Builders of lifting tables and gates need a compact screw jack that turns shaft rotation into slow, strong vertical travel. It bolts to a machine frame and pushes or pulls a guided platform. The platform is a closed plate with no opening above the jack. Its guides keep the jack's top from turning. The load must stay put when the drive is let go. It does not lift people.

A handwheel or motor drives the jack horizontally from the left or right, and the opposite side must be able to drive the next jack in step. It works indoors, in dry halls with light dust, and is regreased in place. Volume is 1,000 a year. A few of these go to training rooms, where viewers must see the inside working while it is turned by hand without load.

Fixed interfaces:
- Frame: four M10 screws, 42 mm to each side of the lift axis, 78.5 mm in front of it and 41.5 mm behind. A 45 mm hole lies under the lift axis.
- Platform: four M10 bolts on a 67 mm circle.
- Couplings: 14 mm bore, 5 mm key to DIN 6885, hub 25 mm long.

| Target | Limit |
|---|---|
| Static load, pushing and pulling | 25 kN |
| Stroke | at least 60 mm |
| Travel per input turn | 0.2 to 0.3 mm |
| Input torque at full load, starting included | 10 Nm at most |
| Torque on the platform guides | 100 Nm at most |
| Vertical play when new | 0.4 mm at most |
| Frame to platform, lowered | 150 mm at most |
| Width over input ends | 190 mm at most |
| Front to back | 160 mm at most |
| Depth below frame face | 60 mm at most |
| Mass | 7 kg at most |
| Motor drive at light load | 1,500 rpm, 20% duty |

---

**What the load asks for**

The jack carries 25 kN in both directions, so every shoulder, thread and bearing in the lift path needs a partner for the pull. The platform supplies the guiding. That leaves the screw with axial load and thread torque, but no planned side load.

**A rising screw under a closed platform**

A screw that turns in place, with a nut on the platform, would need no hole in the frame. But with 60 mm of stroke it would stand through the platform, which has no opening. So the screw rises and a nut turns round it. Its tail goes down through the frame's hole.

I choose a single-start Tr30x6 thread. On its 27 mm pitch diameter the lead angle is atan(6/(π × 27)) = 4.05°, which holds the load if friction is above 0.068. A two-start thread would halve the input turns, but its 8.05° needs friction of 0.137, and greased steel on bronze gives about 0.12. The thread alone would then not hold the load.

At friction 0.12 the thread takes 25,000 N × 13.5 mm × tan 11.1° = 66 Nm. At 0.15, on starting, it takes 77 Nm. The guides may take 100 Nm, so the screw needs no key of its own.

**Getting from 77 Nm to a handwheel**

A 3:1 bevel pair would give 2 mm per turn and need over 22 Nm even without losses. A single-start worm on a 24-tooth wheel gives 6/24 = 0.25 mm per turn. Its shaft also runs straight through, which provides the second drive end.

The worm has an axial module of 2.5 and a pitch diameter of 24 mm; the wheel's is 60 mm, so the centres lie 42 mm apart. At an efficiency of about 0.54 the running torque is 66/(24 × 0.54) = 5 Nm. On starting, at about 0.39, it is 8 Nm.

Plain thrust washers under the wheel would spoil this. At friction 0.15 and 25 mm mean radius they add 94 Nm, and starting would need about 18 Nm at the input. The wheel therefore runs between two 51108 thrust ball bearings.

**One bronze piece as wheel and nut**

A separate nut would need a joint for 77 Nm inside the wheel. Cutting the Tr30 thread in the wheel's own bore removes it. The wheel is cast tin bronze, which suits sliding on both the steel worm and the steel screw.

Its tooth flanks wrap the worm and touch it along a line; a plain helical wheel would touch at a point. Contact pressure is still the tightest figure here, estimated at about 400 MPa in running against about 425 MPa allowed. At the 77 Nm of starting it grows to about 430 MPa, so the mesh must be recalculated before release, and enlarged if this stands.

A 39.94 mm journal on each hub takes the side load of the mesh. That is about 1.4 kN each, on 40 × 6 mm at the shorter one, or 6 MPa.

**Stroke hidden in the hub**

The screw's stop collar is 33.5 mm across and rises into a 34 mm relief in the wheel's lower hub. At the bottom, the top plate's hub meets the guide bush. Between these stops lie 71 mm. At the top, 42.5 mm of full thread is still engaged, 1.4 diameters, and the thread pressure is 25,000/(7.1 × π × 27 × 3) = 14 MPa.

The screw is C45. Its 23 mm root carries 60 MPa from the load. Taken as pinned over the 171.5 mm from platform to nut end, it buckles at π²EI/L² = 970 kN, so it would yield first.

The top plate screws onto an M20x1.5 stub, against a shoulder. Two cup-point set screws on a plain neck stop it from unscrewing. The 17.6 mm neck sees 25,000/243 = 103 MPa in pull, plus about as much again from tightening. Normalised C45 yields near 305 MPa, but the neck's sharp corner must still be checked for fatigue.

**A housing the wheel can be lowered into**

The wheel is 66 mm across and goes in from above. An M68x1.5 cap thread leaves 66.4 mm at its crests, just enough. Screwing the cap down removes the thrust bearings' play, and two brass-tipped screws hold it at any angle.

The worm goes in first, through the barrel's 35 mm bearing bore. It overlaps the wheel's path by 33 + 14.5 − 42 = 5.5 mm, so it must move 6 mm forward while the wheel passes. The 43 mm worm room and the 22 mm shaft collars allow that.

The housing is ductile iron, which tolerates the pull and knocks better than grey iron. At 1,000 a year a sand pattern and core pay. The mould parts across the barrel, with 1° of draft toward its ends and 2 mm of stock on the machined faces. Both bearing seats are one straight bore, finished in one set-up.

**Holding the worm with half a cover**

For display, the front upper corner of the housing is milled away above z = 46.5 mm, which is 2.5 mm above the worm's axis. The seats still grip the bearings just past their middle. Service jacks leave out this cut and its guard; their full covers and shims aren't in the model yet.

Worm and wheel can crush a finger even when turned by hand, so a clear polycarbonate guard, 3 mm thick, covers the window. Two M4 screws hold it on the housing's top face. Elsewhere it stays 0.5 mm clear of ledge, wall, seals and cap, too little for a finger.

The worm thrusts 77 Nm/30 mm = 2.6 kN either way through angular contact bearings into the end covers. A cut cover presses only on the lower part of the bearing ring, about 9 mm below the axis. One M5 screw at the bottom and two M4 screws higher up enclose that point. Each M4 takes about 1.2 kN, or 140 MPa. Shims under the covers set the end play.

**Making the rest**

- The worm shaft is turned from C45 bar, with hardened, polished flanks and ground seats.
- The wheel is turned from hollow bronze bar and its tooth gaps are ball-milled one by one. This is slow; a hob sunk into the rim would be quicker.
- Screw, cap, top plate and covers are turned from C45 bar, the guide bush from bronze.
- Shims are cut from sheet.
- The guard is glued from cut polycarbonate sheet.
- Bearings, seals, keys, screws and the grease nipple are bought.

**Order of assembly**

1. Slide in the bare worm shaft and hold it forward.
2. Fit the thrust bearings on the wheel and lower it in.
3. Bring the worm into mesh and press on its bearings from both ends.
4. Fit covers with seals and shims.
5. Press the bush into the cap, screw the cap down until the play is gone, and lock it. On a display jack, lower the guard past the cap and screw it on.
6. Wind the lifting screw in from below.
7. Screw on the top plate with 100 Nm and lock it.
8. Fit keys and nipple, then grease.

**Check against the brief**

| Target | Verdict |
|---|---|
| 25 kN, push and pull | Not shown; the mesh must first be recalculated or enlarged, then the jack tested |
| Stroke | Met, 71 mm |
| Travel per turn | Met, 0.25 mm |
| Input torque | To be tested; 5 Nm running, 8 Nm starting by assumed friction, before about 1 Nm for journals and seals |
| Guide torque | To be tested; 77 Nm by assumed friction |
| Vertical play | Open; 0.2 mm nominal in the thread, whose tolerances must be set to add no more than 0.2 mm |
| Lowered height | Met, 129 mm |
| Width over input ends | Met, 171 mm |
| Front to back | Met, 142 mm including the nipple |
| Depth below frame | Met, 50 mm |
| Mass | To be weighed; about 5.9 kg estimated with the display opening and its guard, roughly 0.5 kg more without |
| 1,500 rpm, 20% duty | To be tested; the worm slides at 1.9 m/s |
| Load stays put | To be tested under vibration; holds above friction 0.068 |
| Interfaces, drive from both sides, regreasing | Met; foot holes at ±42, −78.5 and 41.5 mm, plate holes on 67 mm, a 33.5 mm tail, 14 × 27.5 mm shaft ends with 5 mm keys; the lifting thread is greased by hand on the raised screw |
| Inside visible | Visible through the clear guard; open until a holding bar for the top plate is added |

**Weak spots**

- With nothing bolted on, the top plate turns with the wheel and does not rise. In a training room somebody must hold it, and its hub can crush a finger on the guide bush. A holding bar that keeps hands clear must be added.
- The window still lets grease out, since its guard is not sealed. The load ratings apply only to the closed jack. With the guard off, worm and wheel can crush a finger, so no display jack may be handed over or turned without it.
- The foot's holes lie near its edges and have no spot faces. These must be added, as the cast face slopes by 1° under the screw heads.
- The screw leaves without a wiper, and its thread groove stays open through the bush, so dust can enter. Use in light dust stays open until a wiper or bellows is designed in.
- The stop collar is part of the screw, so the screw comes out only downward.

design.py (build123d, millimetres) builds the pieces and their assembly, and ends with product, the parts list, where each made piece names the folder of its shop programs. Its other words: bodies: what moves as one, the first standing still; joins: how the copies of a body hold; joints: a tree, each at 0 in the pose drawn; stops: copies that meet at the end of a range; couples: gears, screws, belts and cables; order: each copy with the way it comes from, and how far; show: about six seconds of the product at work; stands: false if it is held, hung or bolted down; mounted: what a wall, door or bench holds; part_of: the larger machine; carries: the load of its use; yearly: how many are made in a year; spec: the ratings, loads, sizes and flows of such a product; lead: screwed in along its way; aside: pushed off its place meanwhile.

FILE: design.py
"""Worm gear screw jack, 25 kN, 24:1, with a translating screw; sectioned above the worm for display.

As on all standard jacks, the guided load that is bolted to the top plate keeps the screw from turning.
"""
from math import acos, atan2, copysign, cos, degrees, hypot, pi, radians, sin, sqrt, tan

from build123d import *


ON_FLOOR = (Align.CENTER, Align.CENTER, Align.MIN)
HANGING = (Align.CENTER, Align.CENTER, Align.MAX)
EDGE = 0.5  # chamfer of turned edges
TIGHT, PRESS, RUNNING = 0.01, 0.08, 0.06  # fits on the diameter: bearing seats, bush, journals and spigots

# Lifting thread: ISO 2904 Tr30x6, lead angle 4 degrees, self-locking
SCREW_D, SCREW_PITCH, SCREW_FLANK = 30, 6, 15
CREST_ROOM = 0.5
THREAD_PLAY = 0.2  # along the axis, taken off the screw
PITCH_D = SCREW_D - SCREW_PITCH / 2
NUT_BORE = SCREW_D - SCREW_PITCH
SCREW_ROOT, NUT_ROOT = NUT_BORE - 2 * CREST_ROOM, SCREW_D + 2 * CREST_ROOM

# Worm pair: one start, right hand, axial module
MODULE, TEETH, PRESSURE_ANGLE = 2.5, 24, 20
BACKLASH = 0.2  # taken off the wheel's teeth
CENTRES, WORM_Z = 42, 44
WHEEL_PITCH_D, WORM_LEAD = MODULE * TEETH, pi * MODULE
WORM_PITCH_D = 2 * CENTRES - WHEEL_PITCH_D

# Bought parts
BEARING_BORE, BEARING_D, BEARING_W, INNER_RING_D = 17, 35, 10, 22.8  # 7003 B, face to face: they take the worm's thrust
THRUST_BORE, THRUST_D, THRUST_H, THRUST_CLEAR, THRUST_BALL, THRUST_BALLS = 40, 60, 13, 42, 7.144, 19  # 51108
SEAL_BORE, SEAL_D, SEAL_W = 15, 22, 4
KEY_W, KEY_L, KEY_DEPTH = 5, 20, 3  # DIN 6885 A
NIPPLE_M, NIPPLE_THREAD, NIPPLE_AF, NIPPLE_HEX, NIPPLE_HEAD = 6, 5.5, 7, 3, 6.5  # DIN 71412 A
CAP_SET_M, CAP_SET_L, TIP_D, TIP_L = 6, 10, 2.9, 1.4  # brass tips
PLATE_SET_M, PLATE_SET_L, CUP_D = 8, 10, 5  # ISO 4029

# Worm shaft, measured from its middle
SHAFT_HALF, END_D, END_L, SEAL_LEAD_IN = 85.5, 14, 27.5, 1
WORM_D, WORM_ROOT, WORM_HALF, WORM_CHAMFER = 29, 17.5, 20.5, 4
NECK_D, COLLAR_D, COLLAR_W, BEARING_X = 17.4, 22, 3, 35
UNDERCUT_D, UNDERCUT_W = 16.5, 1.5  # for the grinding wheel
KEY_X, KEY_ANGLE, KEYWAY_W = 72, 150, KEY_W - 2 * TIGHT  # P9 keyways, pointing down and back

# Worm wheel, measured from its middle
WHEEL_D, THROAT_D, FACE_ROOT, FACE_TIP = 66, 65, 23, 16
WHEEL_BODY_D, WHEEL_BODY_H = 57, 34
HUB_END, JOURNAL_L, JOURNAL_DEPTH = 37, 13, 8  # one journal runs in the housing, the other in the cap
NUT_BOTTOM, NUT_MOUTH_D, NUT_RELIEF_D, LEAD_IN = -15.5, 32, 34, 2
ROOT_FILLET = ((WORM_LEAD / 2 + BACKLASH) / 2 - MODULE * tan(radians(PRESSURE_ANGLE))) / cos(radians(PRESSURE_ANGLE))  # a full round, clear of the worm's crest
ROOT_REACH = WORM_D / 2 + ROOT_FILLET * (1 - sin(radians(PRESSURE_ANGLE)))  # from the worm's axis
WHEEL_ANGLE = -90  # a tooth gap faces the worm
LOWER_SEAT_Z, UPPER_SEAT_Z = WORM_Z - WHEEL_BODY_H / 2 - THRUST_H, WORM_Z + WHEEL_BODY_H / 2 + THRUST_H
THRUST_SEAT_D = THRUST_D + 0.1  # E8: the housing washers centre themselves, and the journals take the side load

# Housing: parted at x = 0, with draft toward both ends of the barrel
DRAFT, STOCK = 1, 2
SLOPE = tan(radians(DRAFT))
FOOT_W, FOOT_T, FOOT_MARGIN, FOOT_CORNER, FOOT_EDGE = 106, 11, 9.5, 11, 1.5
FOOT_HOLE_D, FOOT_HOLE_X, FOOT_HOLE_Y = 12, 42, (-78.5, 41.5)  # for ISO 4762 M10 screws, whose heads pass the barrel
FOOT_HOLES = [(side * FOOT_HOLE_X, y) for y in FOOT_HOLE_Y for side in (-1, 1)]
FOOT_FRONT, FOOT_BACK = FOOT_HOLE_Y[0] - FOOT_MARGIN, FOOT_HOLE_Y[1] + FOOT_MARGIN
DRUM_D, DRUM_H, SHOULDER_Z, SHOULDER_ANGLE = 90, 85, 78, 50
PEDESTAL_X, PEDESTAL_Y = 47, -57
BARREL_D, BARREL_X = 56, 47.7
RIB_T, RIB_EDGE, RIB_TOE, RIB_HEAD = 5, 1, (-86.5, FOOT_T), (-69, 41)
FOOT_FILLET, BARREL_FILLET, RIB_FILLET = 2.5, 2.2, 2
ROOM_D, ROOM_Z, ROOM_FILLET = 75, (20, 69), 3
WORM_ROOM_D, WORM_ROOM_X = 43, 30.5
JOURNAL_Z, TAIL_HOLE_D = LOWER_SEAT_Z - JOURNAL_DEPTH, 35
MOUTH_D, MOUTH_H = 69, 3
WINDOW_Y, WINDOW_Z = -20, 46.5  # the ledge lies above the worm's axis, so the seats still grip the bearings
LOCK_Z = 77  # two set screws pinch the cap's thread, wherever the cap has come to rest
NIPPLE_SPOT_D, NIPPLE_Y = 14, DRUM_D / 2 - STOCK

# End covers
COVER_T = 4
SHIM_T, SHIM_BORE = 0.3, BEARING_D + 1  # sets the worm's end play
COVER_X = BARREL_X + SHIM_T
SPIGOT_D, SPIGOT_L = BEARING_D - RUNNING, COVER_X - BEARING_X - BEARING_W
COVER_RECESS_D, COVER_RECESS_L = 31, 1.5  # clears the inner ring and its shield
SEAL_SEAT_D = SEAL_D + 0.05  # the window opens the seat, so the seal is bonded in
COVER_SCREW_L, COVER_TAP_L, COVER_PCD, HOLE_PLAY = 12, 9.5, 45, 0.5
COVER_M, FLUSH_M, FLUSH_HEAD_D = 5, 4, 9  # ISO 4762 and ISO 10642
FLUSH_ANGLE = 70  # from below: two painted, countersunk screws stand in for the upper one, which the window takes away
COVER_SCREWS = [(0, -COVER_PCD / 2)]
FLUSH_SCREWS = [(way * COVER_PCD / 2 * sin(radians(FLUSH_ANGLE)), -COVER_PCD / 2 * cos(radians(FLUSH_ANGLE))) for way in (-1, 1)]
COVER_HOLES = {COVER_M: COVER_SCREWS, FLUSH_M: FLUSH_SCREWS}

# Clear guard over the window: it rests on the housing's top face and stays clear of all else
GUARD_T, GUARD_GAP = 3, 0.5
GUARD_X, GUARD_FRONT, GUARD_BACK = 49, -69, -6
GUARD_OPENING = 72  # toward the wheel; beside it, strips close the corners next to the drum
GUARD_M, GUARD_SCREW_L = 4, 10  # ISO 4762
GUARD_SCREWS = [(side * 38, -12) for side in (-1, 1)]

# Cap: screwed down until the thrust bearings have no play
CAP_M, CAP_PITCH, METRIC_FLANK = 68, 1.5, 30  # ISO 261 M68x1.5
CAP_PITCH_D, CAP_ROOT = CAP_M - 0.65 * CAP_PITCH, CAP_M - 1.2 * CAP_PITCH
CAP_Z, CAP_H, CAP_RIM_H = 65, 25, 7
CAP_RELIEF_D, CAP_RELIEF_W = 65.5, 3
CAP_TOP, CAP_THREAD_L, CAP_SEAT = CAP_Z + CAP_H, CAP_H - CAP_RIM_H - CAP_RELIEF_W, UPPER_SEAT_Z - CAP_Z
SPANNER_D, SPANNER_DEPTH, SPANNER_PCD = 4, 5, 59
CAP_ANGLE = 103  # where the cap comes to rest

# Guide bush
BUSH_D, BUSH_H, BUSH_BORE, BUSH_ANGLE = 48, 9, SCREW_D + 0.2, -5
SLEEVE_D, SLEEVE_L = 35, 8
FORCING_M, FORCING_PCD = 3, 40  # two screws can lift the bush out of the cap

# Lifting screw, measured from the top of its stop collar, and top plate
TAIL_Z, THREAD_L, SCREW_ANGLE = 8.5, 141.5, -20
STOP_D, STOP_T, RUNOUT_D, RUNOUT_W = 33.5, 7.5, 22.8, 6
STUB_M, STUB_PITCH, STUB_L = 20, 1.5, 28.5
STUB_NECK_D, STUB_NECK_L = 17.6, 14  # plain, for the cup points
PLATE_D, PLATE_T, PLATE_HUB_D, PLATE_HUB_H = 88, 12, 38, 18
PLATE_HOLE_D, PLATE_PCD, PLATE_ANGLE = 11, 67, 5  # for M10 bolts; the plate turns with the screw until they line up
PLATE_SET_Z, PLATE_SET_ANGLES = 10, (-45, 45)  # they lock the plate, once it is screwed on with 100 Nm
PLATE_Z, PLATE_H = TAIL_Z + THREAD_L, PLATE_HUB_H + PLATE_T
NUT_PHASE = (TAIL_Z + SCREW_PITCH / 2 - WORM_Z + (WHEEL_ANGLE - SCREW_ANGLE) / 360 * SCREW_PITCH) % SCREW_PITCH  # the nut's groove lies on the screw's crest
TRAVEL = (CAP_TOP + BUSH_H - PLATE_Z, WORM_Z + NUT_BOTTOM - TAIL_Z)  # hub on bush, stop collar on nut


def boss(d, z0, z1, mode=Mode.ADD):
    with Locations((0, 0, z0)):
        Cylinder(d / 2, z1 - z0, align=ON_FLOOR, mode=mode)


def bore(d, z0, z1):
    boss(d, z0, z1, Mode.SUBTRACT)


def rims(*places):
    """The circular edges at the given (diameter, z)."""
    return [e for e in edges().filter_by(GeomType.CIRCLE) if any(abs(2 * e.radius - d) + abs(e.arc_center.Z - z) < 0.001 for d, z in places)]


def turned(outline):
    """Revolves an outline of (diameter, z) about z."""
    with BuildPart() as part:
        with BuildSketch(Plane.XZ):
            Polygon(*[(d / 2, z) for d, z in outline], align=None)
        revolve(axis=Axis.Z)
    return part.part


def thread_groove(root_d, open_d, pitch_d, width, flank, lead):
    """One right-hand turn of a thread's groove, `width` wide at its pitch diameter; it starts on +x at z = 0."""
    way = 1 if open_d > root_d else -1
    half = lambda d: width / 2 + way * (d - pitch_d) / 2 * tan(radians(flank))
    with BuildPart() as groove:
        with BuildLine():
            Helix(lead, lead, pitch_d / 2)
        with BuildSketch(Plane.XZ):
            Polygon((root_d / 2, -half(root_d)), (open_d / 2, -half(open_d)), (open_d / 2, half(open_d)), (root_d / 2, half(root_d)), align=None)
        sweep(is_frenet=True)
    return groove.part


def cut_thread(groove, z, lead, turns):
    for turn in turns:
        add(groove.moved(Pos(Z=z + turn * lead)), mode=Mode.SUBTRACT)


def barrel_plane(x):
    """Across the worm's axis at x, facing outward."""
    return Plane((x, -CENTRES, WORM_Z), x_dir=(0, 1, 0), z_dir=(1 if x >= 0 else -1, 0, 0))


def radial_plane(radius, angle, z):
    """Tangent to a cylinder about z, facing outward."""
    way = Vector(cos(radians(angle)), sin(radians(angle)), 0)
    return Plane(way * radius + (0, 0, z), x_dir=(0, 0, 1), z_dir=way)


def housing_casting():
    """The outside as cast, with stock under the foot, on the drum and on the barrel's ends."""
    rise = SLOPE * FOOT_W / 2
    with BuildPart() as foot:
        with BuildSketch(Plane.XY.offset(-STOCK - rise)):
            Polygon((0, FOOT_FRONT - rise), (FOOT_W / 2, FOOT_FRONT), (FOOT_W / 2, FOOT_BACK), (0, FOOT_BACK + rise), align=None)
            fillet(vertices().group_by(Axis.X)[-1], FOOT_CORNER)
        extrude(amount=FOOT_T + STOCK + 2 * rise)
        split(bisect_by=Plane((FOOT_W / 2, 0, FOOT_T), z_dir=(SLOPE, 0, 1)), keep=Keep.BOTTOM)
        split(bisect_by=Plane((FOOT_W / 2, 0, -STOCK), z_dir=(-SLOPE, 0, 1)))
        fillet([e for e in foot.faces().sort_by(Axis.Z)[-1].edges() if e.center().X > 1], FOOT_EDGE)
    with BuildPart() as casting:
        with BuildSketch():  # the drum runs forward into the barrel's pedestal
            with BuildLine():
                lean = degrees(atan2(PEDESTAL_Y, PEDESTAL_X) + acos(DRUM_D / 2 / hypot(PEDESTAL_X, PEDESTAL_Y)))
                wall = CenterArc((0, 0), DRUM_D / 2, lean, 90 - lean)
                Polyline(wall @ 1, (0, PEDESTAL_Y - SLOPE * PEDESTAL_X), (PEDESTAL_X, PEDESTAL_Y), wall @ 0)
            make_face()
        extrude(amount=SHOULDER_Z)
        add(turned([(DRUM_D, SHOULDER_Z), (2 * DRUM_D, SHOULDER_Z - DRUM_D / 2 * tan(radians(SHOULDER_ANGLE))), (2 * DRUM_D, SHOULDER_Z)]), mode=Mode.SUBTRACT)
        Cylinder(DRUM_D / 2, DRUM_H + STOCK + rise, align=ON_FLOOR, rotation=(0, 0, 180))
        split(bisect_by=Plane((DRUM_D / 2, 0, DRUM_H + STOCK), z_dir=(SLOPE, 0, 1)), keep=Keep.BOTTOM)
        split(bisect_by=Plane.YZ)
        with Locations(barrel_plane(0)):
            Cone(BARREL_D / 2 + SLOPE * BARREL_X, BARREL_D / 2 - SLOPE * STOCK, BARREL_X + STOCK, align=ON_FLOOR)
        fillet([e for e in casting.edges(Select.NEW) if e.center().X > 1], BARREL_FILLET)
        add(foot)
        fillet([e for e in casting.edges(Select.NEW) if e.center().X > 1 and e.center().Z > 1], FOOT_FILLET)
        with BuildSketch(Plane.YZ):
            Polygon(RIB_TOE, (-CENTRES, RIB_TOE[1]), (-CENTRES, RIB_HEAD[1]), RIB_HEAD, align=None)
        extrude(amount=RIB_T / 2)
        fillet([e for e in casting.edges(Select.NEW) if abs(e.center().X - RIB_T / 2) < 0.01], RIB_FILLET)
        ridge = casting.faces().filter_by(GeomType.PLANE).filter_by(lambda f: f.normal_at().Y < -0.5 and f.normal_at().Z > 0.3)[0]
        fillet(ridge.edges().filter_by(GeomType.LINE).sort_by(SortBy.LENGTH)[-2:].sort_by(Axis.X)[-1], RIB_EDGE)
        mirror(about=Plane.YZ)
    return casting.part


def housing_room():
    """The cored room round wheel and worm."""
    with BuildPart() as worm_room:
        with Locations(barrel_plane(0)):
            Cylinder(WORM_ROOM_D / 2, 2 * WORM_ROOM_X)
        fillet(worm_room.edges().filter_by(GeomType.CIRCLE), ROOM_FILLET)
    with BuildPart() as room:
        with Locations((0, 0, ROOM_Z[0])):
            Cylinder(ROOM_D / 2, ROOM_Z[1] - ROOM_Z[0], align=ON_FLOOR)
        fillet(room.edges().filter_by(GeomType.CIRCLE), ROOM_FILLET)
        add(worm_room)
    return room.part


def make_housing():
    with BuildPart() as housing:
        add(housing_casting())
        split(bisect_by=Plane.XY)
        split(bisect_by=Plane.XY.offset(DRUM_H), keep=Keep.BOTTOM)
        add(housing_room(), mode=Mode.SUBTRACT)
        bore(TAIL_HOLE_D, 0, JOURNAL_Z)
        bore(THRUST_BORE, JOURNAL_Z, LOWER_SEAT_Z)  # the wheel's lower journal runs here
        bore(THRUST_SEAT_D, LOWER_SEAT_Z, WORM_Z)  # for the lower 51108 bearing
        bore(CAP_M, WORM_Z, DRUM_H)  # thread for the cap
        bore(MOUTH_D, DRUM_H - MOUTH_H, DRUM_H)
        with Locations(barrel_plane(0)):  # H7 seats of the 7003 bearings
            Cylinder(BEARING_D / 2, FOOT_W, mode=Mode.SUBTRACT)
        for side in (-1, 1):  # faces and tapped holes for the covers
            with Locations(barrel_plane(side * BARREL_X)):
                Cylinder(BARREL_D / 2 + BARREL_FILLET, 2 * STOCK, align=ON_FLOOR, mode=Mode.SUBTRACT)
                Cone(BEARING_D / 2 - EDGE, BEARING_D / 2 + EDGE, 2 * EDGE, align=HANGING, mode=Mode.SUBTRACT)
                for m, places in COVER_HOLES.items():
                    with Locations(*[(u, side * v) for u, v in places]):
                        Cylinder(m / 2, COVER_TAP_L, align=HANGING, mode=Mode.SUBTRACT)
        with Locations(*FOOT_HOLES):
            Cylinder(FOOT_HOLE_D / 2, 2 * FOOT_T, align=ON_FLOOR, mode=Mode.SUBTRACT)
        with Locations(radial_plane(0, 0, LOCK_Z)):
            Hole(CAP_SET_M / 2)
        with Locations(radial_plane(NIPPLE_Y, 90, WORM_Z)):
            Cylinder(NIPPLE_SPOT_D / 2, 2 * STOCK, align=ON_FLOOR, mode=Mode.SUBTRACT)
            Cylinder(NIPPLE_M / 2, NIPPLE_Y, align=HANGING, mode=Mode.SUBTRACT)
        with Locations((0, WINDOW_Y, WINDOW_Z)):  # the window
            Box(FOOT_W, DRUM_D, DRUM_H, align=(Align.CENTER, Align.MAX, Align.MIN), mode=Mode.SUBTRACT)
        with Locations(*[(x, y, DRUM_H) for x, y in GUARD_SCREWS]):  # tapped holes for the window's guard
            Cylinder(GUARD_M / 2, COVER_TAP_L, align=HANGING, mode=Mode.SUBTRACT)
    return housing.part


def cover_outline(side):
    """Flange of a cover, seen from outside: x points to the back of the jack, y up on the right side and down on the left."""
    with BuildSketch() as outline:
        Circle(BARREL_D / 2)
        with Locations((WINDOW_Y + CENTRES, side * (WINDOW_Z - WORM_Z))):
            Rectangle(BARREL_D, BARREL_D, align=(Align.MAX, Align.MIN if side > 0 else Align.MAX), mode=Mode.SUBTRACT)
        for m, places in COVER_HOLES.items():
            with Locations(*[(u, side * v) for u, v in places]):
                Circle((m + HOLE_PLAY) / 2, mode=Mode.SUBTRACT)
    return outline.sketch


def end_cover(side):
    with BuildPart() as cover:
        boss(BARREL_D, 0, COVER_T)
        boss(SPIGOT_D, -SPIGOT_L, 0)
        bore(SEAL_SEAT_D, -SPIGOT_L, COVER_T)
        bore(COVER_RECESS_D, -SPIGOT_L, COVER_RECESS_L - SPIGOT_L)
        chamfer(rims((BARREL_D, COVER_T), (SPIGOT_D, -SPIGOT_L), (SEAL_SEAT_D, COVER_T)), EDGE)
        extrude(cover_outline(side), amount=COVER_T, both=True, mode=Mode.INTERSECT)
        with Locations(*[(u, side * v, COVER_T) for u, v in FLUSH_SCREWS]):
            CounterSinkHole((FLUSH_M + HOLE_PLAY) / 2, FLUSH_HEAD_D / 2, counter_sink_angle=90)
    return cover.part


def make_left_cover():
    return end_cover(-1)


def make_right_cover():
    return end_cover(1)


def make_guard():
    """In the jack's own x and y, with the housing's top face at z = 0."""
    back, drop = WINDOW_Y - GUARD_GAP, DRUM_H - WINDOW_Z - GUARD_GAP
    from_back = (Align.CENTER, Align.MAX, Align.MAX)
    with BuildPart() as guard:
        with Locations((0, GUARD_BACK, GUARD_T)):
            Box(2 * GUARD_X, GUARD_BACK - GUARD_FRONT, GUARD_T, align=from_back)
        with Locations((0, back, 0)):
            Box(2 * GUARD_X, back - GUARD_FRONT, drop, align=from_back)
            Box(GUARD_OPENING, 2 * GUARD_T, drop, align=from_back, mode=Mode.SUBTRACT)
        with Locations((0, back - GUARD_T, 0)):  # room for the worm and its bearings
            Box(2 * (GUARD_X - GUARD_T), back - GUARD_FRONT - 2 * GUARD_T, drop, align=from_back, mode=Mode.SUBTRACT)
        bore(CAP_M + 2 * GUARD_GAP, 0, GUARD_T)
        with Locations((0, -CENTRES, WORM_Z - DRUM_H)):  # notches for the shaft and its seals
            Cylinder(SEAL_D / 2 + GUARD_GAP, FOOT_W, rotation=(0, 90, 0), mode=Mode.SUBTRACT)
        with Locations(*GUARD_SCREWS):
            Hole((GUARD_M + HOLE_PLAY) / 2)
    return guard.part


def make_shim():
    with BuildPart() as shim:
        with BuildSketch():
            add(cover_outline(1))
            Circle(SHIM_BORE / 2, mode=Mode.SUBTRACT)
        extrude(amount=SHIM_T)
    return shim.part


def make_worm_shaft():
    step, seat, collar = SHAFT_HALF - END_L, BEARING_X + BEARING_W, BEARING_X - COLLAR_W
    groove = thread_groove(WORM_ROOT, WORM_D + EDGE, WORM_PITCH_D, WORM_LEAD / 2, PRESSURE_ANGLE, WORM_LEAD)
    with BuildPart() as shaft:
        add(turned([(0, 0), (WORM_D, 0), (WORM_D, WORM_HALF - WORM_CHAMFER), (NECK_D, WORM_HALF),
                    (NECK_D, collar - COLLAR_W / 2), (COLLAR_D, collar), (COLLAR_D, BEARING_X), (0, BEARING_X)]))
        boss(UNDERCUT_D, BEARING_X, seat)
        boss(BEARING_BORE + TIGHT, BEARING_X + UNDERCUT_W, seat)  # m5 seat of the 7003 bearing
        boss(SEAL_BORE, seat, step - SEAL_LEAD_IN)
        with Locations((0, 0, step)):
            Cone(SEAL_BORE / 2, END_D / 2, SEAL_LEAD_IN, align=HANGING)
        boss(END_D, step, SHAFT_HALF)
        chamfer(rims((BEARING_BORE + TIGHT, seat), (END_D, SHAFT_HALF)), EDGE)
        mirror(about=Plane.XY)
        cut_thread(groove, 0, WORM_LEAD, range(-3, 3))
        for side in (-1, 1):  # DIN 6885 keyways
            with BuildSketch(radial_plane(END_D / 2, KEY_ANGLE, side * KEY_X)):
                SlotOverall(KEY_L, KEYWAY_W)
            extrude(amount=-KEY_DEPTH, mode=Mode.SUBTRACT)
    return shaft.part

def gap_point(along, z):
    """The worm's thread sweeps a tooth gap out to here at height z; along runs from -1 past one tip, through 0 at the root, to 1."""
    def swept(angle):
        depth = CENTRES - r * cos(angle)
        radius = hypot(depth, z)
        flank = (WORM_LEAD / 2 + BACKLASH) / 2 + (WORM_PITCH_D / 2 - radius) * tan(radians(PRESSURE_ANGLE))
        half = flank if radius < WORM_D / 2 else sqrt(max(ROOT_FILLET ** 2 - (radius - ROOT_REACH + ROOT_FILLET) ** 2, 0))
        return angle + (side * half + MODULE / 2 * atan2(z, depth) - r * sin(angle)) / (WHEEL_PITCH_D / 2)

    side, root = copysign(1, along), CENTRES - sqrt(ROOT_REACH ** 2 - z ** 2)
    r = root + (WHEEL_D / 2 + EDGE - root) * along ** 2
    angle = side * max(side * swept(acos(root / r) * k / 100) for k in range(-100, 101))
    return r * cos(angle), r * sin(angle)


def tooth_gap():
    """Centred on +x. Its flanks wrap the worm and touch it along a line; past the tips' width it runs out straight."""
    with BuildPart() as gap:
        for k in range(-3, 4):
            z = k * FACE_TIP / 6
            with BuildSketch(Plane.XY.offset(z)):
                with BuildLine():
                    flanks = Spline([gap_point(n / 10, z) for n in range(-10, 11)])
                    Line(flanks @ 1, flanks @ 0)
                make_face()
        loft()
        extrude(gap.faces().filter_by(Plane.XY), amount=(FACE_ROOT - FACE_TIP) / 2 + EDGE)
    return gap.part


def make_worm_wheel():
    groove = thread_groove(NUT_ROOT, NUT_BORE - EDGE, PITCH_D, SCREW_PITCH / 2, SCREW_FLANK, SCREW_PITCH)
    gap, seat = tooth_gap(), HUB_END - JOURNAL_L
    with BuildPart() as wheel:
        add(turned([(0, 0), (WHEEL_D, 0), (WHEEL_D, FACE_TIP / 2), (WHEEL_BODY_D, FACE_ROOT / 2), (WHEEL_BODY_D, WHEEL_BODY_H / 2), (0, WHEEL_BODY_H / 2)]))
        boss(THRUST_BORE + TIGHT, 0, seat)  # seats of the 51108 bearings
        boss(THRUST_BORE - RUNNING, seat, HUB_END)
        chamfer(rims((THRUST_BORE - RUNNING, HUB_END)), EDGE)
        mirror(about=Plane.XY)
        Torus(CENTRES, CENTRES - THROAT_D / 2, mode=Mode.SUBTRACT)
        bore(NUT_BORE, -HUB_END, HUB_END)
        bore(NUT_RELIEF_D, -HUB_END, NUT_BOTTOM)
        add(turned([(0, HUB_END), (NUT_MOUTH_D, HUB_END), (NUT_BORE, HUB_END - LEAD_IN), (0, HUB_END - LEAD_IN)]), mode=Mode.SUBTRACT)
        cut_thread(groove, NUT_PHASE, SCREW_PITCH, range(-4, 7))
        with PolarLocations(0, TEETH):
            add(gap, mode=Mode.SUBTRACT)
    return wheel.part

def make_lifting_screw():
    groove = thread_groove(SCREW_ROOT, SCREW_D + EDGE, PITCH_D, SCREW_PITCH / 2 + THREAD_PLAY, SCREW_FLANK, SCREW_PITCH)
    with BuildPart() as screw:
        boss(SCREW_D, RUNOUT_W, THREAD_L)
        chamfer(rims((SCREW_D, THREAD_L)), EDGE)
        chamfer(rims((SCREW_D, RUNOUT_W)), LEAD_IN)
        cut_thread(groove, 0, SCREW_PITCH, range(round(THREAD_L / SCREW_PITCH)))
        boss(RUNOUT_D, 0, RUNOUT_W)
        boss(STOP_D, -STOP_T, 0)
        chamfer(rims((STOP_D, -STOP_T), (STOP_D, 0)), EDGE)
        boss(STUB_NECK_D, THREAD_L, THREAD_L + STUB_NECK_L)
        boss(STUB_M, THREAD_L + STUB_NECK_L, THREAD_L + STUB_L)
        chamfer(rims((STUB_M, THREAD_L + STUB_L)), STUB_PITCH)
    return screw.part


def make_cap():
    groove = thread_groove(CAP_ROOT, CAP_M + EDGE / 5, CAP_PITCH_D, CAP_PITCH / 2, METRIC_FLANK, CAP_PITCH)
    with BuildPart() as cap:
        boss(CAP_M, 0, CAP_THREAD_L)
        chamfer(rims((CAP_M, 0)), CAP_PITCH)
        cut_thread(groove, 0, CAP_PITCH, range(-1, round(CAP_THREAD_L / CAP_PITCH) + 1))  # the thread lies open in the window
        boss(CAP_RELIEF_D, CAP_THREAD_L, CAP_H - CAP_RIM_H)
        boss(CAP_M, CAP_H - CAP_RIM_H, CAP_H)
        bore(THRUST_SEAT_D, 0, CAP_SEAT)  # for the upper 51108 bearing
        bore(THRUST_BORE, CAP_SEAT, CAP_SEAT + JOURNAL_DEPTH)  # the wheel's upper journal runs here
        bore(SLEEVE_D, CAP_SEAT, CAP_H)
        chamfer(rims((CAP_M, CAP_H), (SLEEVE_D, CAP_H), (THRUST_BORE, CAP_SEAT), (THRUST_SEAT_D, 0)), EDGE)
        with Locations((0, 0, CAP_H)):
            with PolarLocations(SPANNER_PCD / 2, 2):
                Hole(SPANNER_D / 2, SPANNER_DEPTH)
    return cap.part


def make_guide_bush():
    with BuildPart() as bush:
        boss(BUSH_D, 0, BUSH_H)
        boss(SLEEVE_D + PRESS, -SLEEVE_L, 0)
        bore(BUSH_BORE, -SLEEVE_L, BUSH_H)
        chamfer(rims((SLEEVE_D + PRESS, -SLEEVE_L), (BUSH_BORE, -SLEEVE_L), (BUSH_D, BUSH_H), (BUSH_BORE, BUSH_H)), EDGE)
        with PolarLocations(FORCING_PCD / 2, 2):
            Hole(FORCING_M / 2)
    return bush.part


def make_top_plate():
    with BuildPart() as plate:
        boss(PLATE_HUB_D, 0, PLATE_HUB_H)
        boss(PLATE_D, PLATE_HUB_H, PLATE_H)
        bore(STUB_M, 0, PLATE_H)
        chamfer(rims((PLATE_HUB_D, 0), (PLATE_D, PLATE_HUB_H), (PLATE_D, PLATE_H), (STUB_M, PLATE_H)), EDGE)
        with Locations((0, 0, PLATE_H)):
            with PolarLocations(PLATE_PCD / 2, 4):
                CounterSinkHole(PLATE_HOLE_D / 2, PLATE_HOLE_D / 2 + EDGE, counter_sink_angle=90)
        with Locations(*[radial_plane(0, angle, PLATE_SET_Z) for angle in PLATE_SET_ANGLES]):
            Cylinder(PLATE_SET_M / 2, PLATE_HUB_D, align=ON_FLOOR, mode=Mode.SUBTRACT)
    return plate.part


# Bought parts

def make_inner_ring():
    with BuildPart() as ring:
        boss(INNER_RING_D, 0, BEARING_W)
        bore(BEARING_BORE, 0, BEARING_W)
        chamfer(rims((BEARING_BORE, 0), (BEARING_BORE, BEARING_W)), 0.3)
    return ring.part


def make_outer_ring():
    rim, shield, lip = BEARING_D - 4, 0.3, INNER_RING_D + 0.2
    half = [(lip, shield), (rim, shield), (rim, 0), (BEARING_D - 2 * shield, 0), (BEARING_D, shield)]
    return turned(half + [(d, BEARING_W - z) for d, z in reversed(half)])


def thrust_washer(inside, outside):
    with BuildPart() as washer:
        Cylinder(outside / 2, (THRUST_H - 0.55 * THRUST_BALL) / 2, align=ON_FLOOR)
        Hole(inside / 2)
        fillet(washer.edges().filter_by(GeomType.CIRCLE).group_by(Axis.Z)[0], 0.6)
        with Locations((0, 0, THRUST_H / 2 + 0.02 * THRUST_BALL - 0.02)):
            Torus((THRUST_BORE + THRUST_D) / 4, 0.52 * THRUST_BALL, mode=Mode.SUBTRACT)
    return washer.part


def make_housing_washer():
    return thrust_washer(THRUST_CLEAR, THRUST_D)


def make_shaft_washer():
    return Location((0, 0, THRUST_H), (180, 0, 0)) * thrust_washer(THRUST_BORE, THRUST_D - 0.2)


def make_ball_cage():
    track = (THRUST_BORE + THRUST_D) / 4
    with BuildPart() as cage:
        Cylinder(track + 0.58 * THRUST_BALL, 0.35 * THRUST_BALL)
        Cylinder(track - 0.58 * THRUST_BALL, THRUST_H, mode=Mode.SUBTRACT)
        with PolarLocations(track, THRUST_BALLS):
            Sphere(THRUST_BALL / 2)
    return Pos(Z=THRUST_H / 2) * cage.part


def make_shaft_seal():
    """The air side lies on z = 0; the lip points toward the grease."""
    room = SEAL_D - SEAL_BORE
    section = [(0.93, 0), (1, 0.1), (1, 0.9), (0.93, 1), (0.72, 1), (0.72, 0.28), (0.35, 0.28), (0.4, 0.95), (0.26, 0.95), (0, 0.72), (0.25, 0)]
    return turned([(SEAL_BORE + a * room, b * SEAL_W) for a, b in section])


def make_parallel_key():
    with BuildPart() as key:
        with BuildSketch():
            SlotOverall(KEY_L, KEY_W)
        extrude(amount=KEY_W)
        chamfer(key.edges().filter_by(Plane.XY), 0.3)
    return key.part


def make_grease_nipple():
    head = [(0, 0), (6, 0), (4.9, 1.4), (4.9, 2.8), (NIPPLE_HEAD, 3.8), (NIPPLE_HEAD, 4.9), (3.2, 7.5), (0, 7.5)]
    with BuildPart() as nipple:
        boss(NIPPLE_M, -NIPPLE_THREAD, 0)
        chamfer(rims((NIPPLE_M, -NIPPLE_THREAD)), 0.6)
        with BuildSketch():
            RegularPolygon(NIPPLE_AF / 2, 6, major_radius=False, rotation=30)
        extrude(amount=NIPPLE_HEX)
        add(turned([(d, NIPPLE_HEX + z) for d, z in head]))
        with Locations((0, 0, NIPPLE_HEX + head[-1][1])):
            Cylinder(1, 1, mode=Mode.SUBTRACT)
            with Locations((0, 0, -0.9)):
                Sphere(0.9)  # the ball that closes it
        bore(2.5, -NIPPLE_THREAD, NIPPLE_HEX)
    return nipple.part


def socket_screw(outline, socket, depth):
    """outline: (diameter, z) from the tip to the top."""
    with BuildPart() as screw:
        add(turned([*outline, (0, outline[-1][1])]))
        with BuildSketch(Plane.XY.offset(outline[-1][1])):
            RegularPolygon(socket / 2, 6, major_radius=False)
        extrude(amount=-depth, mode=Mode.SUBTRACT)
    return screw.part


def shank(d, length):
    return [(0, -length), (d - 1.2, -length), (d, 0.6 - length)]


def make_cover_screw():
    return socket_screw([*shank(COVER_M, COVER_SCREW_L), (COVER_M, 0), (8.5, 0), (8.5, 4.5), (7.7, 5)], 4, 2.75)


def make_flush_screw():
    return socket_screw([*shank(FLUSH_M, COVER_SCREW_L), (FLUSH_M, (FLUSH_M - FLUSH_HEAD_D) / 2), (FLUSH_HEAD_D, 0)], 2.5, 1.5)


def make_guard_screw():
    return socket_screw([*shank(GUARD_M, GUARD_SCREW_L), (GUARD_M, 0), (7, 0), (7, 3.6), (6.4, 4)], 3, 2)


def make_plate_set_screw():
    cone = (PLATE_SET_M - CUP_D) / 2
    return socket_screw([(0, cone - PLATE_SET_L), (CUP_D, -PLATE_SET_L), (PLATE_SET_M, cone - PLATE_SET_L), (PLATE_SET_M, 0)], 4, 5)


def make_cap_set_screw():
    return socket_screw([(0, -CAP_SET_L), (TIP_D, -CAP_SET_L), (TIP_D, TIP_L - CAP_SET_L), *shank(CAP_SET_M, CAP_SET_L - TIP_L)[1:], (CAP_SET_M, 0)], 3, 3.5)


if __name__ == "__main__":
    shim, inner_ring, outer_ring, seal, key = make_shim(), make_inner_ring(), make_outer_ring(), make_shaft_seal(), make_parallel_key()
    housing_washer, ball_cage, shaft_washer = make_housing_washer(), make_ball_cage(), make_shaft_washer()
    cover_screw, flush_screw, cap_set_screw, plate_set_screw = make_cover_screw(), make_flush_screw(), make_cap_set_screw(), make_plate_set_screw()
    guard_screw = make_guard_screw()
    sides, flip = (-1, 1), Rot(180, 0, 0)
    worm_place = barrel_plane(0).location * Rot(Z=180)
    thrust_places = [Pos(Z=LOWER_SEAT_Z), Pos(Z=UPPER_SEAT_Z) * flip]
    plate_place = Pos(Z=PLATE_Z) * Rot(Z=PLATE_ANGLE)
    assembly = Compound(children=[
        Location() * make_housing(),  # Housing-1
        worm_place * make_worm_shaft(),  # Worm shaft-1
        *[barrel_plane(side * BEARING_X).location * inner_ring for side in sides],  # Inner ring
        *[barrel_plane(side * BEARING_X).location * outer_ring for side in sides],  # Outer ring
        *[barrel_plane(x).location * turn * shim for x, turn in ((-COVER_X, flip), (BARREL_X, Rot()))],  # Shim
        barrel_plane(-COVER_X).location * make_left_cover(),  # Left cover-1
        barrel_plane(COVER_X).location * make_right_cover(),  # Right cover-1
        *[barrel_plane(side * (COVER_X + COVER_T - EDGE)).location * flip * seal for side in sides],  # Shaft seal
        *[barrel_plane(side * (COVER_X + COVER_T)).location * Pos(u, side * v) * cover_screw for side in sides for u, v in COVER_SCREWS],  # Cover screw
        *[barrel_plane(side * (COVER_X + COVER_T)).location * Pos(u, side * v) * flush_screw for side in sides for u, v in FLUSH_SCREWS],  # Flush screw
        *[worm_place * radial_plane(END_D / 2 - KEY_DEPTH, KEY_ANGLE, side * KEY_X).location * key for side in sides],  # Parallel key
        *[place * housing_washer for place in thrust_places],  # Housing washer
        *[place * ball_cage for place in thrust_places],  # Ball cage
        *[place * shaft_washer for place in thrust_places],  # Shaft washer
        Pos(Z=WORM_Z) * Rot(Z=WHEEL_ANGLE) * make_worm_wheel(),  # Worm wheel-1
        Pos(Z=CAP_Z) * Rot(Z=CAP_ANGLE) * make_cap(),  # Cap-1
        *[radial_plane(CAP_M / 2 + CAP_SET_L, angle, LOCK_Z).location * cap_set_screw for angle in (180, 0)],  # Cap set screw
        Pos(Z=CAP_TOP) * Rot(Z=BUSH_ANGLE) * make_guide_bush(),  # Guide bush-1
        Pos(Z=TAIL_Z) * Rot(Z=SCREW_ANGLE) * make_lifting_screw(),  # Lifting screw-1
        plate_place * make_top_plate(),  # Top plate-1
        *[plate_place * radial_plane(STUB_NECK_D / 2 + PLATE_SET_L, angle, PLATE_SET_Z).location * plate_set_screw for angle in PLATE_SET_ANGLES],  # Plate set screw
        radial_plane(NIPPLE_Y, 90, WORM_Z).location * make_grease_nipple(),  # Grease nipple-1
        Pos(Z=DRUM_H) * make_guard(),  # Guard-1
        *[Pos(x, y, DRUM_H + GUARD_T) * guard_screw for x, y in GUARD_SCREWS],  # Guard screw
    ])

BLUE = "#78c8dc paint"
RATED_LOAD, WORM_THRUST = 25000, 2600  # newtons; the worm thrusts hardest on starting
WORM_RANGE = [travel / SCREW_PITCH * 360 * TEETH for travel in TRAVEL]
THRUST_BEARING = {"bought": "thrust ball bearing 51108, 40 x 60 x 13", "material": "bearing steel 100Cr6", "finish": "ground steel"}
WORM_BEARING = {"bought": "angular contact ball bearing 7003 B-2RS, 17 x 35 x 10", "material": "bearing steel 100Cr6", "finish": "ground steel"}
SET_SCREW = {"material": "steel, 45H", "finish": "blackened steel"}
UP, DOWN, LEFT, RIGHT = [0, 0, 1], [0, 0, -1], [-1, 0, 0], [1, 0, 0]


def thread(male, d, pitch, z0, z1):
    return [{"male": male, "d": d, "pitch": pitch, "from": [0, 0, z0], "to": [0, 0, z1]}]


product = {
    "name": "Worm gear screw jack 25 kN, sectioned",
    "yearly": 1000,  # of the series; only a few of them get the window and its guard
    "pieces": {
        "Housing": {"folder": "housing", "material": "ductile iron", "finish": BLUE, "threads": thread(False, CAP_M, CAP_PITCH, ROOM_Z[1], DRUM_H - MOUTH_H)},
        "Worm shaft": {"folder": "worm_shaft", "material": "steel C45", "finish": "bright steel"},  # the flanks are hardened, then polished
        "Worm wheel": {"folder": "worm_wheel", "material": "phosphor bronze", "finish": "bronze"},  # cast tin bronze, CuSn12
        "Lifting screw": {"folder": "lifting_screw", "material": "steel C45", "finish": "bright steel", "threads": thread(True, STUB_M, STUB_PITCH, THREAD_L + STUB_NECK_L, THREAD_L + STUB_L)},
        "Top plate": {"folder": "top_plate", "material": "steel C45", "finish": "bright steel", "threads": thread(False, STUB_M, STUB_PITCH, 0, PLATE_H)},
        "Cap": {"folder": "cap", "material": "steel C45", "finish": "bright steel", "threads": thread(True, CAP_M, CAP_PITCH, 0, CAP_THREAD_L)},
        "Guide bush": {"folder": "guide_bush", "material": "phosphor bronze", "finish": "bronze"},
        "Left cover": {"folder": "left_cover", "material": "steel C45", "finish": BLUE},
        "Right cover": {"folder": "right_cover", "material": "steel C45", "finish": BLUE},
        "Shim": {"folder": "shim", "material": "steel DC01", "finish": "bright steel"},
        "Guard": {"folder": "guard", "material": "polycarbonate", "finish": "clear polycarbonate"},
        "Inner ring": {**WORM_BEARING, "grams": 12},
        "Outer ring": {**WORM_BEARING, "grams": 26},
        "Housing washer": {**THRUST_BEARING, "grams": 44},
        "Ball cage": {**THRUST_BEARING, "grams": 30},
        "Shaft washer": {**THRUST_BEARING, "grams": 46},
        "Shaft seal": {"bought": "rotary shaft seal 15 x 22 x 4, type A, nbr", "material": "rubber NBR", "finish": "black rubber", "grams": 2},
        "Parallel key": {"bought": "parallel key DIN6885 A 5 x 5 x 20, steel C45", "material": "steel C45", "finish": "bright steel", "grams": 4},
        "Grease nipple": {"bought": "grease nipple M6, DIN 71412 A, straight", "material": "zinc steel", "finish": "zinc steel", "grams": 3, "threads": thread(True, NIPPLE_M, 1, -NIPPLE_THREAD, 0)},
        "Cover screw": {"bought": f"ISO4762 M{COVER_M}x{COVER_SCREW_L}", "finish": BLUE},  # all screws but the guard's, and the stub's thread, get thread-locking compound
        "Flush screw": {"bought": f"ISO10642 M{FLUSH_M}x{COVER_SCREW_L}", "finish": BLUE},
        "Guard screw": {"bought": f"ISO4762 M{GUARD_M}x{GUARD_SCREW_L}", "finish": "blackened steel"},  # fitted dry, as the compound can crack polycarbonate
        "Cap set screw": {**SET_SCREW, "bought": f"brass-tipped set screw M{CAP_SET_M} x {CAP_SET_L}", "grams": 1.4, "threads": thread(True, CAP_SET_M, 1, TIP_L - CAP_SET_L, 0)},
        "Plate set screw": {**SET_SCREW, "bought": f"cup point set screw ISO 4029 M{PLATE_SET_M} x {PLATE_SET_L}", "grams": 3, "threads": thread(True, PLATE_SET_M, 1.25, -PLATE_SET_L, 0)},
    },
    "bodies": {
        "housing": ["Housing-1"],
        "worm": ["Worm shaft-1", "Inner ring-1", "Inner ring-2", "Parallel key-1", "Parallel key-2"],
        "wheel": ["Worm wheel-1", "Shaft washer-1", "Shaft washer-2", "Ball cage-1", "Ball cage-2"],
        "screw": ["Lifting screw-1", "Top plate-1", "Plate set screw-1", "Plate set screw-2"],
    },
    "joins": [
        *[[f"{piece}-{n}", "Worm shaft-1", "press"] for piece in ("Inner ring", "Parallel key") for n in (1, 2)],
        *[[f"Shaft washer-{n}", "Worm wheel-1", "press"] for n in (1, 2)],  # a transition fit, shut in between shoulder and balls
        ["Shaft seal-1", "Left cover-1", "glue"], ["Shaft seal-2", "Right cover-1", "glue"], ["Guide bush-1", "Cap-1", "press"],
    ],
    "joints": [
        {"name": "input", "type": "hinge", "on": "housing", "moves": "worm", "at": [0, -CENTRES, WORM_Z], "axis": RIGHT, "range": WORM_RANGE},
        {"name": "wheel", "type": "hinge", "on": "housing", "moves": "wheel", "at": [0, 0, WORM_Z], "axis": UP},
        {"name": "lift", "type": "slide", "on": "housing", "moves": "screw", "at": [0, 0, CAP_TOP], "axis": UP, "range": list(TRAVEL)},
    ],
    "couples": [
        {"follows": "wheel", "drive": "input", "ratio": -1 / TEETH, "between": ["Worm wheel-1", "Worm shaft-1"]},
        {"follows": "lift", "drive": "wheel", "ratio": -SCREW_PITCH / 360, "between": ["Lifting screw-1", "Worm wheel-1"]},
    ],
    "stops": [  # for an emergency; a motor drive stops sooner, on the limit switches of its machine
        {"joint": "lift", "at": TRAVEL[0], "between": ["Top plate-1", "Guide bush-1"]},
        {"joint": "lift", "at": TRAVEL[1], "between": ["Lifting screw-1", "Worm wheel-1"]},
    ],

    "order": [
        {"put": ["Housing-1"]},
        {"put": ["Worm shaft-1"], "from": RIGHT, "travel": 145},
        {"group": "wheel", "steps": [
            {"put": ["Worm wheel-1"]},
            {"put": ["Shaft washer-1", "Ball cage-1", "Housing washer-1"], "from": DOWN, "travel": 25},
            {"put": ["Shaft washer-2", "Ball cage-2", "Housing washer-2"], "from": UP, "travel": 25}]},
        {"put": ["@wheel"], "from": UP, "travel": 85, "aside": {"Worm shaft-1": [0, -6, 0]}},  # without its bearings the worm lies clear of the wheel
        {"put": ["Inner ring-1", "Outer ring-1"], "from": LEFT, "travel": 55},
        {"put": ["Inner ring-2", "Outer ring-2"], "from": RIGHT, "travel": 55},
        {"group": "left cover", "steps": [{"put": ["Left cover-1"]}, {"put": ["Shaft seal-1"], "from": LEFT, "travel": 10}, {"put": ["Shim-1"], "from": RIGHT, "travel": 10}]},
        {"put": ["@left cover"], "from": LEFT, "travel": 45},
        {"put": ["Cover screw-1", "Flush screw-1", "Flush screw-2"], "from": LEFT, "travel": 50},
        {"group": "right cover", "steps": [{"put": ["Right cover-1"]}, {"put": ["Shaft seal-2"], "from": RIGHT, "travel": 10}, {"put": ["Shim-2"], "from": LEFT, "travel": 10}]},
        {"put": ["@right cover"], "from": RIGHT, "travel": 45},
        {"put": ["Cover screw-2", "Flush screw-3", "Flush screw-4"], "from": RIGHT, "travel": 50},
        {"group": "cap", "steps": [{"put": ["Cap-1"]}, {"put": ["Guide bush-1"], "from": UP, "travel": 15}]},
        {"put": ["@cap"], "from": UP, "travel": 25},
        {"put": ["Cap set screw-1"], "from": LEFT, "travel": 25},
        {"put": ["Cap set screw-2"], "from": RIGHT, "travel": 25},
        {"put": ["Guard-1"], "from": UP, "travel": 60},
        {"put": ["Guard screw-1", "Guard screw-2"], "from": UP, "travel": 25},
        {"put": ["Lifting screw-1"], "from": DOWN, "travel": 180, "lead": SCREW_PITCH, "at": [0, 0, WORM_Z]},
        {"put": ["Top plate-1"], "from": UP, "travel": 35},
        *[{"put": [f"Plate set screw-{n}"], "from": list(radial_plane(0, PLATE_ANGLE + angle, 0).z_dir), "travel": 40} for n, angle in enumerate(PLATE_SET_ANGLES, 1)],
        {"put": ["Parallel key-1", "Parallel key-2"], "from": [0, -cos(radians(KEY_ANGLE)), -sin(radians(KEY_ANGLE))], "travel": 10},
        {"put": ["Grease nipple-1"], "from": [0, 1, 0], "travel": 20},
    ],
    "show": [
        {"move": {"input": 720}, "seconds": 1.5, "steady": True},
        {"move": {"input": WORM_RANGE[1]}, "seconds": 1.5},
        {"move": {"input": WORM_RANGE[0]}, "seconds": 2.5},
        {"move": {"input": 0}, "seconds": 1.5},
    ],
    # The ratings are those of the closed jack, packed with grease; the window lets grease out, as its guard is not sealed
    "carries": [{"on": ["Top plate-1"], "newtons": RATED_LOAD}],
    "spec": {
        "work": [{"drive": "input", "by": "motor", "out": "lift", "travel": TRAVEL[1] - TRAVEL[0], "newtons": RATED_LOAD, "rated": 10000}],
        "loads": [*[{"on": "Top plate-1", "newtons": RATED_LOAD, "way": way} for way in (DOWN, UP)],
                  *[{"on": "Worm shaft-1", "newtons": WORM_THRUST, "way": way, "at": [0, -CENTRES, WORM_Z]} for way in (LEFT, RIGHT)]],
        "mates": [["Top plate-1", f"PCD {PLATE_PCD}"]],
    },
    "part_of": "lifting table",  # its guided platform is bolted to the top plate and takes the thread's torque, 66 Nm at full load
    "stands": False,
    "mounted": ["Housing-1"],  # bolted to a frame that has a hole for the tail of the lifting screw
}
